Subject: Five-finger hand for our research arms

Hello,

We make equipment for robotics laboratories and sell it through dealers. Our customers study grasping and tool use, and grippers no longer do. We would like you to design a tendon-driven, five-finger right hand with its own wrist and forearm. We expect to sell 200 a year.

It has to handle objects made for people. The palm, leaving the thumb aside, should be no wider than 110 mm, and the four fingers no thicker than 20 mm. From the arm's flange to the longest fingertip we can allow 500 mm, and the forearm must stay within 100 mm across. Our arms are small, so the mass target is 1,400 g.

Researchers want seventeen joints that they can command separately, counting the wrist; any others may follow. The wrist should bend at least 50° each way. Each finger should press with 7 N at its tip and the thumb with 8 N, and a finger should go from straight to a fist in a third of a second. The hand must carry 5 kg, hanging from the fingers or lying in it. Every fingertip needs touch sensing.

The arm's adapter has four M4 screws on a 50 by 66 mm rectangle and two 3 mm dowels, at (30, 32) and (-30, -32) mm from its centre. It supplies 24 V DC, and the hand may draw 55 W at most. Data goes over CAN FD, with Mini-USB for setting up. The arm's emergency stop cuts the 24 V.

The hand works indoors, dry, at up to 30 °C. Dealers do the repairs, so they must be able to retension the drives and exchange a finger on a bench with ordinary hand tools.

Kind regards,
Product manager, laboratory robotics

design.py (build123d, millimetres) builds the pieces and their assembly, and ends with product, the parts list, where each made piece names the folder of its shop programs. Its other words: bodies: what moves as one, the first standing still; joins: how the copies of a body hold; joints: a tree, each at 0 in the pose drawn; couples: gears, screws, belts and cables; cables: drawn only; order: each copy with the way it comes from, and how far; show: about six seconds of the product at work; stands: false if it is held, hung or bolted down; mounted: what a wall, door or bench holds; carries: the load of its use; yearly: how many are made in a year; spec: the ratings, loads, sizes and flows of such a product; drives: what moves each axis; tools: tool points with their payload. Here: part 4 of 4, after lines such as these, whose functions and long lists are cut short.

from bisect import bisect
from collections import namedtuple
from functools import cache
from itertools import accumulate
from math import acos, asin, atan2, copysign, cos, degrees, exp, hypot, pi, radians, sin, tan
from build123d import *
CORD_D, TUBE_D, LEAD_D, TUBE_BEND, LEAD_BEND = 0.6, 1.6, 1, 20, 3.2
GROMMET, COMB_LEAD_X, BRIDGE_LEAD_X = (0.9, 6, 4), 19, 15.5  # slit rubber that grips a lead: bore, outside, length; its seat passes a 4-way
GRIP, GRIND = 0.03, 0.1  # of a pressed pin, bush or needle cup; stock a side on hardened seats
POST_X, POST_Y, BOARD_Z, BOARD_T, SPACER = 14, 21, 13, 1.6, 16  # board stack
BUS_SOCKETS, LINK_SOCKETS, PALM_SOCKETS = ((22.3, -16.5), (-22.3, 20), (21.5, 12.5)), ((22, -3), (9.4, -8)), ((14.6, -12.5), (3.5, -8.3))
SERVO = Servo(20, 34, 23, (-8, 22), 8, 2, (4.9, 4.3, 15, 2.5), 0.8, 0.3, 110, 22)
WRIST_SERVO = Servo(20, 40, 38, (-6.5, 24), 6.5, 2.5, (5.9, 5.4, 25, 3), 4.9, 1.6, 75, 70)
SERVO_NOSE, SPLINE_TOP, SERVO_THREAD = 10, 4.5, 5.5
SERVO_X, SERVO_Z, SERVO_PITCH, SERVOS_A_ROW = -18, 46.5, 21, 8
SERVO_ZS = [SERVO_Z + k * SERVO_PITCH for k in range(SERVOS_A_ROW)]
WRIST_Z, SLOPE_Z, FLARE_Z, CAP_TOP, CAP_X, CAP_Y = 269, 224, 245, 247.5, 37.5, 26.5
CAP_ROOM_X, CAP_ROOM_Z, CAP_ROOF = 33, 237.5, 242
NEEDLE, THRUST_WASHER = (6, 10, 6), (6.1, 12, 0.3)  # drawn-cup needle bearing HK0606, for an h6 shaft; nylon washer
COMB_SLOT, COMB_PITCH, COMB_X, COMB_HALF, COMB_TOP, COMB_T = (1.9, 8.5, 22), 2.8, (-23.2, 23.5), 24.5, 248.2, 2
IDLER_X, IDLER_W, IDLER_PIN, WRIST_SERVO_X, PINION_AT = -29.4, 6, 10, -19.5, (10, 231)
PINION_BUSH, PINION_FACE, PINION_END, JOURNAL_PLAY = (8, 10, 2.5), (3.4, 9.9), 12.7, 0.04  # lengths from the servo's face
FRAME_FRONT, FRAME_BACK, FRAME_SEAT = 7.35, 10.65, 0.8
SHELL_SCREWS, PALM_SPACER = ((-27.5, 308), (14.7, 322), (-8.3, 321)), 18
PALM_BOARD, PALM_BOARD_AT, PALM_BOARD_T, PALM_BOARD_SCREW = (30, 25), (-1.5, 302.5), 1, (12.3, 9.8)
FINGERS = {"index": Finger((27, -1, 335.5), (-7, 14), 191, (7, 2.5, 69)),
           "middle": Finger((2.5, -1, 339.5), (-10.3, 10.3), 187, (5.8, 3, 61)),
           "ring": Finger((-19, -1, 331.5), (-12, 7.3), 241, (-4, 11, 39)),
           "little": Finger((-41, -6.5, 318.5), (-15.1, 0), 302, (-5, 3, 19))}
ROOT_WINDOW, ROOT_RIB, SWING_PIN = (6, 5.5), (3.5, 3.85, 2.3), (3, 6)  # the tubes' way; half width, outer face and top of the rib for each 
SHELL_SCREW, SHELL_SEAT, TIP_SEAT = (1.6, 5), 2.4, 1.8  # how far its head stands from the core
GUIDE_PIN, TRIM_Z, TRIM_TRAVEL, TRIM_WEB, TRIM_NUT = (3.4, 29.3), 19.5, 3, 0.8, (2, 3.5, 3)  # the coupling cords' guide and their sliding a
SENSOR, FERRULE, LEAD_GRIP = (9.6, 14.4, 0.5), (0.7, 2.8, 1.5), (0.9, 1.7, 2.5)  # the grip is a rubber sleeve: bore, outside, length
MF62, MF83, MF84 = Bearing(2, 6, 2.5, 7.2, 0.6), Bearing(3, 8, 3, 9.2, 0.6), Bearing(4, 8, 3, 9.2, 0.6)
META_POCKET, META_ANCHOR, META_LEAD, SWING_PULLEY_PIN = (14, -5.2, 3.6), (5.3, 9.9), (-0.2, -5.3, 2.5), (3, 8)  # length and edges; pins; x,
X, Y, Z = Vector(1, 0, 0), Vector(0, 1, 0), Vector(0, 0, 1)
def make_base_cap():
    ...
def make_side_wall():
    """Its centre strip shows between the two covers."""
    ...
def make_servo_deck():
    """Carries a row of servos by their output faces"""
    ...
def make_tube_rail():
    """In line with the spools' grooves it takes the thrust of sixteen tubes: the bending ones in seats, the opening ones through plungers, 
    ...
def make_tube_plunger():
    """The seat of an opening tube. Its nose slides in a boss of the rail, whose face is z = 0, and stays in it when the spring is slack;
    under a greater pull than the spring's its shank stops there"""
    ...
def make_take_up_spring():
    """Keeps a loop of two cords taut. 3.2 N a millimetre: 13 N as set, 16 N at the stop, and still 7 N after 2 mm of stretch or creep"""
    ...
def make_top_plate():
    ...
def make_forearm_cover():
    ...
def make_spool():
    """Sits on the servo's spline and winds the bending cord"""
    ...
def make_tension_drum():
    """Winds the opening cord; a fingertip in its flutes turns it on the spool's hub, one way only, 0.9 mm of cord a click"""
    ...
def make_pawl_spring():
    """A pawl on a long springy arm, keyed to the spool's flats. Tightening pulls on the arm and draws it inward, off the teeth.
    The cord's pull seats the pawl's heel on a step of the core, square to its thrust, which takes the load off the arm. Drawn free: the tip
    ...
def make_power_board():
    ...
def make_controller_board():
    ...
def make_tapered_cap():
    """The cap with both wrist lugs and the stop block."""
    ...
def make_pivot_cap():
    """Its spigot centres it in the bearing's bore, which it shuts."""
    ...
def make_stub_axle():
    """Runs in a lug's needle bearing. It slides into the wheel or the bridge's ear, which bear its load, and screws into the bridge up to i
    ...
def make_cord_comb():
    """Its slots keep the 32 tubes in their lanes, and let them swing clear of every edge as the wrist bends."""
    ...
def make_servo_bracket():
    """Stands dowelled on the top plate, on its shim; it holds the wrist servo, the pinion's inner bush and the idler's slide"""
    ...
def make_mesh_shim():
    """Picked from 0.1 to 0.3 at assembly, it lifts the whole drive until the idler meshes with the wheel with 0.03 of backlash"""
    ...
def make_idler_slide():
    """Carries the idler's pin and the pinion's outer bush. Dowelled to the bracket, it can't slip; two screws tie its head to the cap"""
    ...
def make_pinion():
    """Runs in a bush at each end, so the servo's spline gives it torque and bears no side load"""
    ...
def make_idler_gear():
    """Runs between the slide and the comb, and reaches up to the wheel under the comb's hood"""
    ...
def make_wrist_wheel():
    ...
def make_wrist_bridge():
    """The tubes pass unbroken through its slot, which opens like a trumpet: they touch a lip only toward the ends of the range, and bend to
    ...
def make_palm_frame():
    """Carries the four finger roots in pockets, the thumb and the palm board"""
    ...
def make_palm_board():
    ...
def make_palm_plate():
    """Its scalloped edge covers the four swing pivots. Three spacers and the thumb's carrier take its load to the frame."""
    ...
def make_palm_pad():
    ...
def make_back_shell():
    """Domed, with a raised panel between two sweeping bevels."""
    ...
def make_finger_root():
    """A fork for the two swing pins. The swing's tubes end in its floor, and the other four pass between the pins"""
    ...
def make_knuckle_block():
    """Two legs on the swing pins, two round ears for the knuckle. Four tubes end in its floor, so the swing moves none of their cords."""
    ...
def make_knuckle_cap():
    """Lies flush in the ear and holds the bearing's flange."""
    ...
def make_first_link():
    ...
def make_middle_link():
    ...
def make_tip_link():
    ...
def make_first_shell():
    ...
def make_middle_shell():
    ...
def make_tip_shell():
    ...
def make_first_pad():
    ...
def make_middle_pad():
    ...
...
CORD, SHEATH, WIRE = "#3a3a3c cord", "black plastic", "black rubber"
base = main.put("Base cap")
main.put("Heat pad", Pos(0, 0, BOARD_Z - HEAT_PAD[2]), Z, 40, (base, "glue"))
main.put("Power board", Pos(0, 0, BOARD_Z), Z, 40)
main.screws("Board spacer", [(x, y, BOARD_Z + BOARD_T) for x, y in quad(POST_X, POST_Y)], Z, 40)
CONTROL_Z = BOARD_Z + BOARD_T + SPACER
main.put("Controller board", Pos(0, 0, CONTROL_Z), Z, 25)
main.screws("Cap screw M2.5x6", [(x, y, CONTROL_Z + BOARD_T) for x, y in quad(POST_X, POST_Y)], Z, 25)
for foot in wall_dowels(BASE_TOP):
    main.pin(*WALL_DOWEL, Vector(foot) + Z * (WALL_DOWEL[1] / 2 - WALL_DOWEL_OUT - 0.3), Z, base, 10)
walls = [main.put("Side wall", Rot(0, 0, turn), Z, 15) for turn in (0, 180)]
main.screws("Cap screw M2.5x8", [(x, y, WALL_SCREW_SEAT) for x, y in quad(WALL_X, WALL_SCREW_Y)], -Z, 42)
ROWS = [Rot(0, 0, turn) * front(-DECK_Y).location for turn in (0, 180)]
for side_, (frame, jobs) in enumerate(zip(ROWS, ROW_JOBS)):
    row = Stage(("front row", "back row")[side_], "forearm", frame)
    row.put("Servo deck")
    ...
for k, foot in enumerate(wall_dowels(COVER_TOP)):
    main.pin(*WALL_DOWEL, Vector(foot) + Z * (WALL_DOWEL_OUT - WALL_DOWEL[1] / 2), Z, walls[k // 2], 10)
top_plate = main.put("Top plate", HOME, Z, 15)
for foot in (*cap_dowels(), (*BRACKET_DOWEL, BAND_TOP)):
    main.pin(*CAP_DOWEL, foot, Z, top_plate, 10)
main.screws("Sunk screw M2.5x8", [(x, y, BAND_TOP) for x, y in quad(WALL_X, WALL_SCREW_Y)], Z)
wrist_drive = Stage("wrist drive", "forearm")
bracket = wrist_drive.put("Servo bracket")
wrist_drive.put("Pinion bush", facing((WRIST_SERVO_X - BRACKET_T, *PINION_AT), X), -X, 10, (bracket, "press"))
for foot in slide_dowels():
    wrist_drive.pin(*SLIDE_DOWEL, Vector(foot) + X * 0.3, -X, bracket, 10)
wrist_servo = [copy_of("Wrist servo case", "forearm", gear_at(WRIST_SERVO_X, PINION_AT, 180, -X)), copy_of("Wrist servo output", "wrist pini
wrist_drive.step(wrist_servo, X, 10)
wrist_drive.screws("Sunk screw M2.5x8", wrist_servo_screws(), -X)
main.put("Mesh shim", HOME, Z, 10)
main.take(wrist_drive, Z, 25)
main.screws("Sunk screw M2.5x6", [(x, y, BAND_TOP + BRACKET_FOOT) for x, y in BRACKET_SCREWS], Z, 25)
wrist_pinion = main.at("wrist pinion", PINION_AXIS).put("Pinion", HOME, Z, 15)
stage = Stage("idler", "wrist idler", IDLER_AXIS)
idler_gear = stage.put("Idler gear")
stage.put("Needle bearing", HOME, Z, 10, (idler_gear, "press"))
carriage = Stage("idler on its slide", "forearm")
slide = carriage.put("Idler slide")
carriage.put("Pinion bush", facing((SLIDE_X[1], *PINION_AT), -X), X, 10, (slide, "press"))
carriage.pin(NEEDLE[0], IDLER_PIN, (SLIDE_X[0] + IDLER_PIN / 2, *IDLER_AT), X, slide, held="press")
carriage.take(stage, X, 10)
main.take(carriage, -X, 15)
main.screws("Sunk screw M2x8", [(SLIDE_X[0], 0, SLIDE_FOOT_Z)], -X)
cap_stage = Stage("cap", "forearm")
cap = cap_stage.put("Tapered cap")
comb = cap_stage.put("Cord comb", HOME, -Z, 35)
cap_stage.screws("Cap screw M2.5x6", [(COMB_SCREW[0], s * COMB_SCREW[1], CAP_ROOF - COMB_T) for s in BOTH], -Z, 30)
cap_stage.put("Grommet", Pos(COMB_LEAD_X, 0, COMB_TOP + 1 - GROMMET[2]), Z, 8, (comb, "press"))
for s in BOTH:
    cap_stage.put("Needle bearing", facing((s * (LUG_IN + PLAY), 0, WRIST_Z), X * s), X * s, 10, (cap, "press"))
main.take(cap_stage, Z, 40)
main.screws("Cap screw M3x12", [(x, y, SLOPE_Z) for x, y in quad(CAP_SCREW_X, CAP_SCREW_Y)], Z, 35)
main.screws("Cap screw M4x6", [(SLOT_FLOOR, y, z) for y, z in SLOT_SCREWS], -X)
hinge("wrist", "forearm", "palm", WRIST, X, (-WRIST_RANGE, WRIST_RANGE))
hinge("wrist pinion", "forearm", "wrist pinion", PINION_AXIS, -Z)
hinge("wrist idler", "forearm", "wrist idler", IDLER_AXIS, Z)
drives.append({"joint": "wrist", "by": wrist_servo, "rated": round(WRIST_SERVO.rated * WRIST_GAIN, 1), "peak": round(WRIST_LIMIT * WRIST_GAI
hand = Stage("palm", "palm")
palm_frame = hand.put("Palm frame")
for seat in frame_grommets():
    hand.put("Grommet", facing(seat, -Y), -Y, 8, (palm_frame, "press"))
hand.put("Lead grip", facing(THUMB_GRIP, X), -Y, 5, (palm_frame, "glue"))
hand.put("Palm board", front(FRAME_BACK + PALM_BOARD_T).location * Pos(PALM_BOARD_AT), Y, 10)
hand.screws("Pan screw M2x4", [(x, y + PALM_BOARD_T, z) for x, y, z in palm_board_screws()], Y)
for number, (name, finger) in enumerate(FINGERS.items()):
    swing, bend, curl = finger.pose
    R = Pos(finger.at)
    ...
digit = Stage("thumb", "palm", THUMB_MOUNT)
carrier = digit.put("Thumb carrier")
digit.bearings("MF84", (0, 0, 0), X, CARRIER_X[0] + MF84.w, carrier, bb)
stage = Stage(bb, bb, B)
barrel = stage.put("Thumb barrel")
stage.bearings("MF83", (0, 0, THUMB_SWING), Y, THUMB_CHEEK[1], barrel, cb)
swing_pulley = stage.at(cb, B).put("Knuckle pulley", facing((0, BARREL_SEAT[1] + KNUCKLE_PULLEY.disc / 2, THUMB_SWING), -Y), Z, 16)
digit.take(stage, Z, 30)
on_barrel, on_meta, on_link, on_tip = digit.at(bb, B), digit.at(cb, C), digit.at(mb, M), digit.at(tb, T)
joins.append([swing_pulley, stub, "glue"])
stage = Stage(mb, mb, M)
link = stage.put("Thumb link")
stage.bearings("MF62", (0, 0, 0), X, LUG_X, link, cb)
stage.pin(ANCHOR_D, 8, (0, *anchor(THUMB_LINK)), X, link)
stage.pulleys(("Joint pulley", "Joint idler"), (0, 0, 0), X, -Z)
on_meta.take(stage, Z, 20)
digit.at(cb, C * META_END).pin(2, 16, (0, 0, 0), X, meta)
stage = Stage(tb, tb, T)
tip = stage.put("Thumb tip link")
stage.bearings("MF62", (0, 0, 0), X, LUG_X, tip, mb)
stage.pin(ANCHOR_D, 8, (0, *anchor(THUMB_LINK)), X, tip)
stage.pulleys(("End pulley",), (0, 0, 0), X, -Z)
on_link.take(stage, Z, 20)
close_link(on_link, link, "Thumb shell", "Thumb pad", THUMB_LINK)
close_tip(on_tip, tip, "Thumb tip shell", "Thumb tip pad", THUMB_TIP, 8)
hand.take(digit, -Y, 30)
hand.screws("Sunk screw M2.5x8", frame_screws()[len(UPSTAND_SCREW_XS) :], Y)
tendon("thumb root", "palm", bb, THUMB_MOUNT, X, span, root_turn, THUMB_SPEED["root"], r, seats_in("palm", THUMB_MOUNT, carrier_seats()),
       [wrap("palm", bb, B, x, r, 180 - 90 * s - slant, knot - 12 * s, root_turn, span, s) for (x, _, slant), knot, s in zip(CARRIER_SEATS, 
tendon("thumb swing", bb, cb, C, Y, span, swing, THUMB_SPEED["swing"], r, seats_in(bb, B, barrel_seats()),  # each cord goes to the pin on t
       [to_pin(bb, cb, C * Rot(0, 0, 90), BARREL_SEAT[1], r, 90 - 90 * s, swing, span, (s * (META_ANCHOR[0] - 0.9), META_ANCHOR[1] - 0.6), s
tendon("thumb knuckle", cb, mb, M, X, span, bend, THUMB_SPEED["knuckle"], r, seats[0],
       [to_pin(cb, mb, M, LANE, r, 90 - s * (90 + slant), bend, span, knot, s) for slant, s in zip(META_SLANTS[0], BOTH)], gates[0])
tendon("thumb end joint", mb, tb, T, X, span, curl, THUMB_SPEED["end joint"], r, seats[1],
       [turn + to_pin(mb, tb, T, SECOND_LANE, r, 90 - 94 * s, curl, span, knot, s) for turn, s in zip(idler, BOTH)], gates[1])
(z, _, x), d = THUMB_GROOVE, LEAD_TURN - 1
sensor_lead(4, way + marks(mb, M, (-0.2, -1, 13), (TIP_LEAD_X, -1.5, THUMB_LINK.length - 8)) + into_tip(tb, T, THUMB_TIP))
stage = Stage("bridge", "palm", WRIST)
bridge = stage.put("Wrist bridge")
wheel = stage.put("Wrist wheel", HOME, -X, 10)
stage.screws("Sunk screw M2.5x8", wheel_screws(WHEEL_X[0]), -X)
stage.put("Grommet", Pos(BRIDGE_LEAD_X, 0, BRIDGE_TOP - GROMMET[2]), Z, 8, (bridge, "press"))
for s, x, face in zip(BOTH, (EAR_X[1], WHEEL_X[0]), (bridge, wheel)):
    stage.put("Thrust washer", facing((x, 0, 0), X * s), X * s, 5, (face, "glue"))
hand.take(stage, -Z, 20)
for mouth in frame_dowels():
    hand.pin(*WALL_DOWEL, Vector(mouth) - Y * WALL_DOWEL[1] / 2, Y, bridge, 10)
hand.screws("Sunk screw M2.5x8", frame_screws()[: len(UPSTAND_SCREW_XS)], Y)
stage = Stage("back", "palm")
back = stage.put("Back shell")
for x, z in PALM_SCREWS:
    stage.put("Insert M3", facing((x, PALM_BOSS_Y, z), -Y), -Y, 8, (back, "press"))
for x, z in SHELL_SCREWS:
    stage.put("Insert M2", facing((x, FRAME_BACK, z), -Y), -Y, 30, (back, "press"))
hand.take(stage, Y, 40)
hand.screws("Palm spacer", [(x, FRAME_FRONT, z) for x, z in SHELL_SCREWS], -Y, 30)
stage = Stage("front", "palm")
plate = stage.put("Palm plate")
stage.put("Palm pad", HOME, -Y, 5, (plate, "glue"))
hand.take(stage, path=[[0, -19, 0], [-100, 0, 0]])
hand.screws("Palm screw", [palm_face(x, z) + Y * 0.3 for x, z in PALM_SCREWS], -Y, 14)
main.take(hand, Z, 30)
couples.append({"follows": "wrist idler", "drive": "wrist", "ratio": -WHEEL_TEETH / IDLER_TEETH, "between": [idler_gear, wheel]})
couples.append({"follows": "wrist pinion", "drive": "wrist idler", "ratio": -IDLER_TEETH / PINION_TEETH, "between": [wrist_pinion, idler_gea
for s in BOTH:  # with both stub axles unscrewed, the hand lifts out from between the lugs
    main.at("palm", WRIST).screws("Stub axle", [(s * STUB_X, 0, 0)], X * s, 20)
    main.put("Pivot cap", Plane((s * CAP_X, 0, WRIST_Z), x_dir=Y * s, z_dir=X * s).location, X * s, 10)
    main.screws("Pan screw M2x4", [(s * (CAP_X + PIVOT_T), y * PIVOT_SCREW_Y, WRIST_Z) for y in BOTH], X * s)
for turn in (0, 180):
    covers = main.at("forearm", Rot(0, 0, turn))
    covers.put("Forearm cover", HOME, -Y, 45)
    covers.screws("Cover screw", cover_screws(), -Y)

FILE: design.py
# Rails:  24 V, 2.3 A at most, from the 2+2 plug through fuse, polarity diode and surge clamp on the power board.
#         The arm's emergency stop cuts this rail, and with it all drives.
#         12 V, 5 A from the power board's converter, for the 17 servos; the controller switches it by its enable line,
#         which a thermal switch beside the converter opens at 100 C. Converter and polarity diode sit over the heat pad, on 40 plated holes.
#         3.3 V, 0.1 A from the power board's small converter, for the controller, the palm board and the touch arrays.
# Servos: each has its own driver and encoder; a three-wire bus (12 V, ground, data) runs from the power board up each row,
#         and a third to the wrist servo. The controller sets the servos' current limits: 3 A a lead, which plugs and wires bear, and 4.2 A in all.
#         That gives any one finger its 7 N, or the whole hand its grip of 12 N. Each servo reports its temperature, and above 55 C its limit is lowered.
# Touch:  each array has a four-wire lead to the palm board, whose multiplexer has one lead through the wrist to the controller.
# CAN FD, USB, servo data and the enable line pass between the two boards in the base by a ten-wire lead.
# USB's two data lines pass a TVS array at their socket on the power board.
SOCKET_X, PLUG_TOP = SERVO_X + SERVO.l - SERVO_NOSE, BOARD_Z + BOARD_T + 6
for frame, (x, y) in zip(ROWS, BUS_SOCKETS):
    socket = lambda z, depth, out=-3: (SOCKET_X + out, z, -depth)
    cable(2.2, WIRE, marks("forearm", HOME, (x, y, PLUG_TOP), (x, y, 36)) + marks("forearm", frame, socket(SERVO_Z, 16, 16), socket(SERVO_Z, 16)), 7)
    for z, next_z in zip(SERVO_ZS, SERVO_ZS[1:]):
        cable(2.2, WIRE, marks("forearm", frame, socket(z, 10), socket(z, 10, 11), socket(next_z, 16, 11), socket(next_z, 16)), 7)
(x, y), (plug_y, plug_z), back_x = BUS_SOCKETS[2], (PINION_AT[0] - WRIST_SERVO.l + SERVO_NOSE + 8, PINION_AT[1]), WRIST_SERVO_X + WRIST_SERVO.h
cable(2.2, WIRE, marks("forearm", HOME, (x, y, PLUG_TOP), (x, y, 29), (26, -2, 31), (26, plug_y, 42), (26, plug_y, plug_z), (back_x - 3, plug_y, plug_z)), 7)
cable(2, WIRE, marks("forearm", HOME, (*LINK_SOCKETS[0], PLUG_TOP - 2), (*LINK_SOCKETS[0], 46), (*LINK_SOCKETS[1], 46), (*LINK_SOCKETS[1], CONTROL_Z + BOARD_T + 4.5)), 6)
x, z = PALM_BOARD_AT[0] + PALM_SOCKETS[1][0], PALM_BOARD_AT[1] + PALM_SOCKETS[1][1]
cable(LEAD_D, WIRE, marks("palm", HOME, (x, FRAME_BACK - 4.5, z), (x, 1.2, z), (x + 8, 4.6, z - 1), (BRIDGE_LEAD_X + 1, 4.6, WRIST_Z + 22), (BRIDGE_LEAD_X, 0, WRIST_Z + 16), (BRIDGE_LEAD_X, 0, WRIST_Z))
      + marks("forearm", HOME, (COMB_LEAD_X + 2, 0, WRIST_Z - 10), (COMB_LEAD_X, 0, COMB_TOP + 4), (COMB_LEAD_X, 0, CAP_ROOF + 1), (23, 0, 236), (25, -8, 215), (25, -8, 60), (*PALM_SOCKETS[0], 47), (*PALM_SOCKETS[0], CONTROL_Z + BOARD_T + 4.5)), 5)

if __name__ == "__main__":

    def copies(piece, shape):
        return [shape.moved(place) for place in places[piece]]

    assembly = Compound(children=[
        *copies("Base cap", make_base_cap()),  # Base cap
        *copies("Side wall", make_side_wall()),  # Side wall
        *copies("Top plate", make_top_plate()),  # Top plate
        *copies("Tapered cap", make_tapered_cap()),  # Tapered cap
        *copies("Cord comb", make_cord_comb()),  # Cord comb
        *copies("Pivot cap", make_pivot_cap()),  # Pivot cap
        *copies("Knuckle cap", make_knuckle_cap()),  # Knuckle cap
        *copies("Tube rail", make_tube_rail()),  # Tube rail
        *copies("Tube plunger", make_tube_plunger()),  # Tube plunger
        *copies("Servo bracket", make_servo_bracket()),  # Servo bracket
        *copies("Mesh shim", make_mesh_shim()),  # Mesh shim
        *copies("Spool", make_spool()),  # Spool
        *copies("Tension drum", make_tension_drum()),  # Tension drum
        *copies("Idler slide", make_idler_slide()),  # Idler slide
        *copies("Pinion", make_pinion()),  # Pinion
        *copies("Idler gear", make_idler_gear()),  # Idler gear
        *copies("Forearm cover", make_forearm_cover()),  # Forearm cover
        *copies("Servo deck", make_servo_deck()),  # Servo deck
        *copies("Wrist wheel", make_wrist_wheel()),  # Wrist wheel
        *copies("Wrist bridge", make_wrist_bridge()),  # Wrist bridge
        *copies("Stub axle", make_stub_axle()),  # Stub axle
        *copies("Palm frame", make_palm_frame()),  # Palm frame

        *copies("Finger root", make_finger_root()),  # Finger root
        *copies("Knuckle block", make_knuckle_block()),  # Knuckle block
        *copies("First link", make_first_link()),  # First link
        *copies("Middle link", make_middle_link()),  # Middle link
        *copies("Tip link", make_tip_link()),  # Tip link
        *copies("Thumb carrier", make_thumb_carrier()),  # Thumb carrier
        *copies("Thumb barrel", make_thumb_barrel()),  # Thumb barrel
        *copies("Thumb metacarpal", make_thumb_metacarpal()),  # Thumb metacarpal
        *copies("Thumb link", make_thumb_link()),  # Thumb link
        *copies("Thumb tip link", make_thumb_tip_link()),  # Thumb tip link
        *copies("Knuckle pulley", make_knuckle_pulley()),  # Knuckle pulley
        *copies("Knuckle idler", make_knuckle_idler()),  # Knuckle idler
        *copies("Joint pulley", make_joint_pulley()),  # Joint pulley
        *copies("Joint idler", make_joint_idler()),  # Joint idler
        *copies("Coupling pulley", make_coupling_pulley()),  # Coupling pulley
        *copies("End pulley", make_end_pulley()),  # End pulley
        *copies("Palm plate", make_palm_plate()),  # Palm plate
        *copies("Back shell", make_back_shell()),  # Back shell
        *copies("First shell", make_first_shell()),  # First shell
        *copies("Middle shell", make_middle_shell()),  # Middle shell
        *copies("Tip shell", make_tip_shell()),  # Tip shell
        *copies("Thumb shell", make_thumb_shell()),  # Thumb shell
        *copies("Thumb tip shell", make_thumb_tip_shell()),  # Thumb tip shell
        *copies("Palm pad", make_palm_pad()),  # Palm pad
        *copies("First pad", make_first_pad()),  # First pad
        *copies("Middle pad", make_middle_pad()),  # Middle pad
        *copies("Tip pad", make_tip_pad()),  # Tip pad
        *copies("Thumb pad", make_thumb_pad()),  # Thumb pad
        *copies("Thumb tip pad", make_thumb_tip_pad()),  # Thumb tip pad
        *copies("Pawl spring", make_pawl_spring()),  # Pawl spring
        *copies("Coupling spring", make_coupling_spring()),  # Coupling spring
        *copies("Take-up spring", make_take_up_spring()),  # Take-up spring
        *copies("Power board", make_power_board()),  # Power board
        *copies("Controller board", make_controller_board()),  # Controller board
        *copies("Palm board", make_palm_board()),  # Palm board
        *copies("Cover screw", sunk_screw(3, 6)),  # Cover screw
        *copies("Palm screw", sunk_screw(3, 12)),  # Palm screw
        *copies("Sunk screw M2.5x6", sunk_screw(2.5, 6)),  # Sunk screw M2.5x6
        *copies("Sunk screw M2.5x8", sunk_screw(2.5, 8)),  # Sunk screw M2.5x8
        *copies("Sunk screw M2x4", sunk_screw(2, 4)),  # Sunk screw M2x4
        *copies("Sunk screw M2x6", sunk_screw(2, 6)),  # Sunk screw M2x6
        *copies("Sunk screw M2x8", sunk_screw(2, 8)),  # Sunk screw M2x8
        *copies("Shell screw", sunk_screw(*SHELL_SCREW)),  # Shell screw
        *copies("Cap screw M2.5x6", cap_screw(2.5, 6)),  # Cap screw M2.5x6
        *copies("Cap screw M2.5x8", cap_screw(2.5, 8)),  # Cap screw M2.5x8
        *copies("Cap screw M2.5x10", cap_screw(2.5, 10)),  # Cap screw M2.5x10
        *copies("Cap screw M3x12", cap_screw(3, 12)),  # Cap screw M3x12
        *copies("Cap screw M4x6", cap_screw(4, 6)),  # Cap screw M4x6
        *copies("Pin 1.5x6", dowel(1.5, 6)),  # Pin 1.5x6
        *copies("Pin 1.5x8", dowel(1.5, 8)),  # Pin 1.5x8
        *copies("Pin 1.5x12", dowel(1.5, 12)),  # Pin 1.5x12
        *copies("Pin 1.5x14", dowel(1.5, 14)),  # Pin 1.5x14
        *copies("Pin 2x6", dowel(2, 6)),  # Pin 2x6
        *copies("Pin 2x12", dowel(2, 12)),  # Pin 2x12
        *copies("Pin 2x16", dowel(2, 16)),  # Pin 2x16
        *copies("Pin 3x6", dowel(3, 6)),  # Pin 3x6
        *copies("Pin 3x8", dowel(3, 8)),  # Pin 3x8
        *copies("Pin 3x14", dowel(3, 14)),  # Pin 3x14
        *copies("Pin 4x10", dowel(4, 10)),  # Pin 4x10
        *copies("Pin 6x10", dowel(6, 10)),  # Pin 6x10
        *copies("Swing pin 3x6", dowel(*SWING_PIN)),  # Swing pin 3x6
        *copies("Swing pin 3x8", dowel(*SWING_PULLEY_PIN)),  # Swing pin 3x8
        *copies("MF62 inner ring", inner_ring(MF62)),  # MF62 inner ring
        *copies("MF62 outer ring", outer_ring(MF62)),  # MF62 outer ring
        *copies("MF83 inner ring", inner_ring(MF83)),  # MF83 inner ring
        *copies("MF83 outer ring", outer_ring(MF83)),  # MF83 outer ring
        *copies("MF84 inner ring", inner_ring(MF84)),  # MF84 inner ring
        *copies("MF84 outer ring", outer_ring(MF84)),  # MF84 outer ring
        *copies("Servo case", servo_case(SERVO)),  # Servo case
        *copies("Servo output", servo_output(SERVO)),  # Servo output
        *copies("Wrist servo case", servo_case(WRIST_SERVO)),  # Wrist servo case
        *copies("Wrist servo output", servo_output(WRIST_SERVO)),  # Wrist servo output
        *copies("Needle bearing", ring(NEEDLE[0] + JOURNAL_PLAY, NEEDLE[1] + GRIP, NEEDLE[2])),  # Needle bearing
        *copies("Thrust washer", ring(*THRUST_WASHER)),  # Thrust washer
        *copies("Pinion bush", ring(PINION_BUSH[0], PINION_BUSH[1] + GRIP, PINION_BUSH[2])),  # Pinion bush
        *copies("Pan screw M2x4", pan_screw(2, 4)),  # Pan screw M2x4
        *copies("Spool washer", ring(2.7, 8, 0.8)),  # Spool washer
        *copies("Insert M3", ring(3, 4, 4, -4)),  # Insert M3
        *copies("Insert M2", ring(2, 3, 3, -3)),  # Insert M2
        *copies("Grommet", ring(*GROMMET)),  # Grommet
        *copies("Lead grip", ring(*LEAD_GRIP)),  # Lead grip
        *copies("Trim nut", ring(*TRIM_NUT)),  # Trim nut
        *copies("Board spacer", spacer(2.5, 4.5, SPACER)),  # Board spacer
        *copies("Palm spacer", spacer(2, 4, PALM_SPACER)),  # Palm spacer
        *copies("Touch sensor", touch_sensor()),  # Touch sensor
        *copies("Heat pad", heat_pad()),  # Heat pad
        *copies("Cord ferrule", ring(*FERRULE)),  # Cord ferrule
    ])

OPEN = {f"{name} {joint}": -angle for name, f in FINGERS.items() for joint, angle in zip(("knuckle", "middle joint"), f.pose[1:])}
OPEN.update({"thumb root": -30, "thumb swing": 0, "thumb knuckle": -45, "thumb end joint": -15})
SPREAD = {f"{name} swing": angle - FINGERS[name].pose[0] for name, angle in zip(FINGERS, (12, 2, -7, -15))}
LEVEL = {f"{name} swing": angle - FINGERS[name].pose[0] for name, angle in zip(FINGERS, (0, 0, 0, -2))}
GRASP = {f"{name} {joint}": angle - now for name, f in FINGERS.items() for joint, angle, now in zip(("knuckle", "middle joint"), (60, 65), f.pose[1:])}
product = {
    "name": "Tendon-driven dexterous hand, right",
    "yearly": 200,
    "pieces": pieces,
    "bodies": bodies,
    "joins": joins,
    "joints": joints,
    "couples": couples,
    "drives": drives,
    "cables": cables,
    "order": main.steps,
    "tools": [{"on": plate, "at": [-5, -18, 312], "payload_kg": 5}],  # a load that hangs or lies in the hand; the fingers press with 7 N, the thumb with 8 N
    "carries": [{"on": [plate], "newtons": 49, "way": [0, 1, 0]}],
    "stands": False,
    "mounted": [base],
    "show": [
        {"move": {**OPEN, **SPREAD, "wrist": -20}, "seconds": 1.4},
        {"move": {**GRASP, **LEVEL, "wrist": 0}, "seconds": 1.3},
        {"move": {"wrist": 42}, "seconds": 1},
        {"move": {**OPEN, "wrist": 0, "thumb swing": -25}, "seconds": 1.2},
        {"move": {joint: 0 for joint in (*OPEN, *SPREAD)}, "seconds": 1.3},
    ],
    "spec": {"grams": 1400, "volts": 24, "watts": 55, "mates": [[base, "M4"]],
             "loads": [{"on": tip, "newtons": newtons, "way": numbers(heading(seat, -Z)), "at": numbers(seat.position)} for tip, newtons, seat in fingertips]},
}
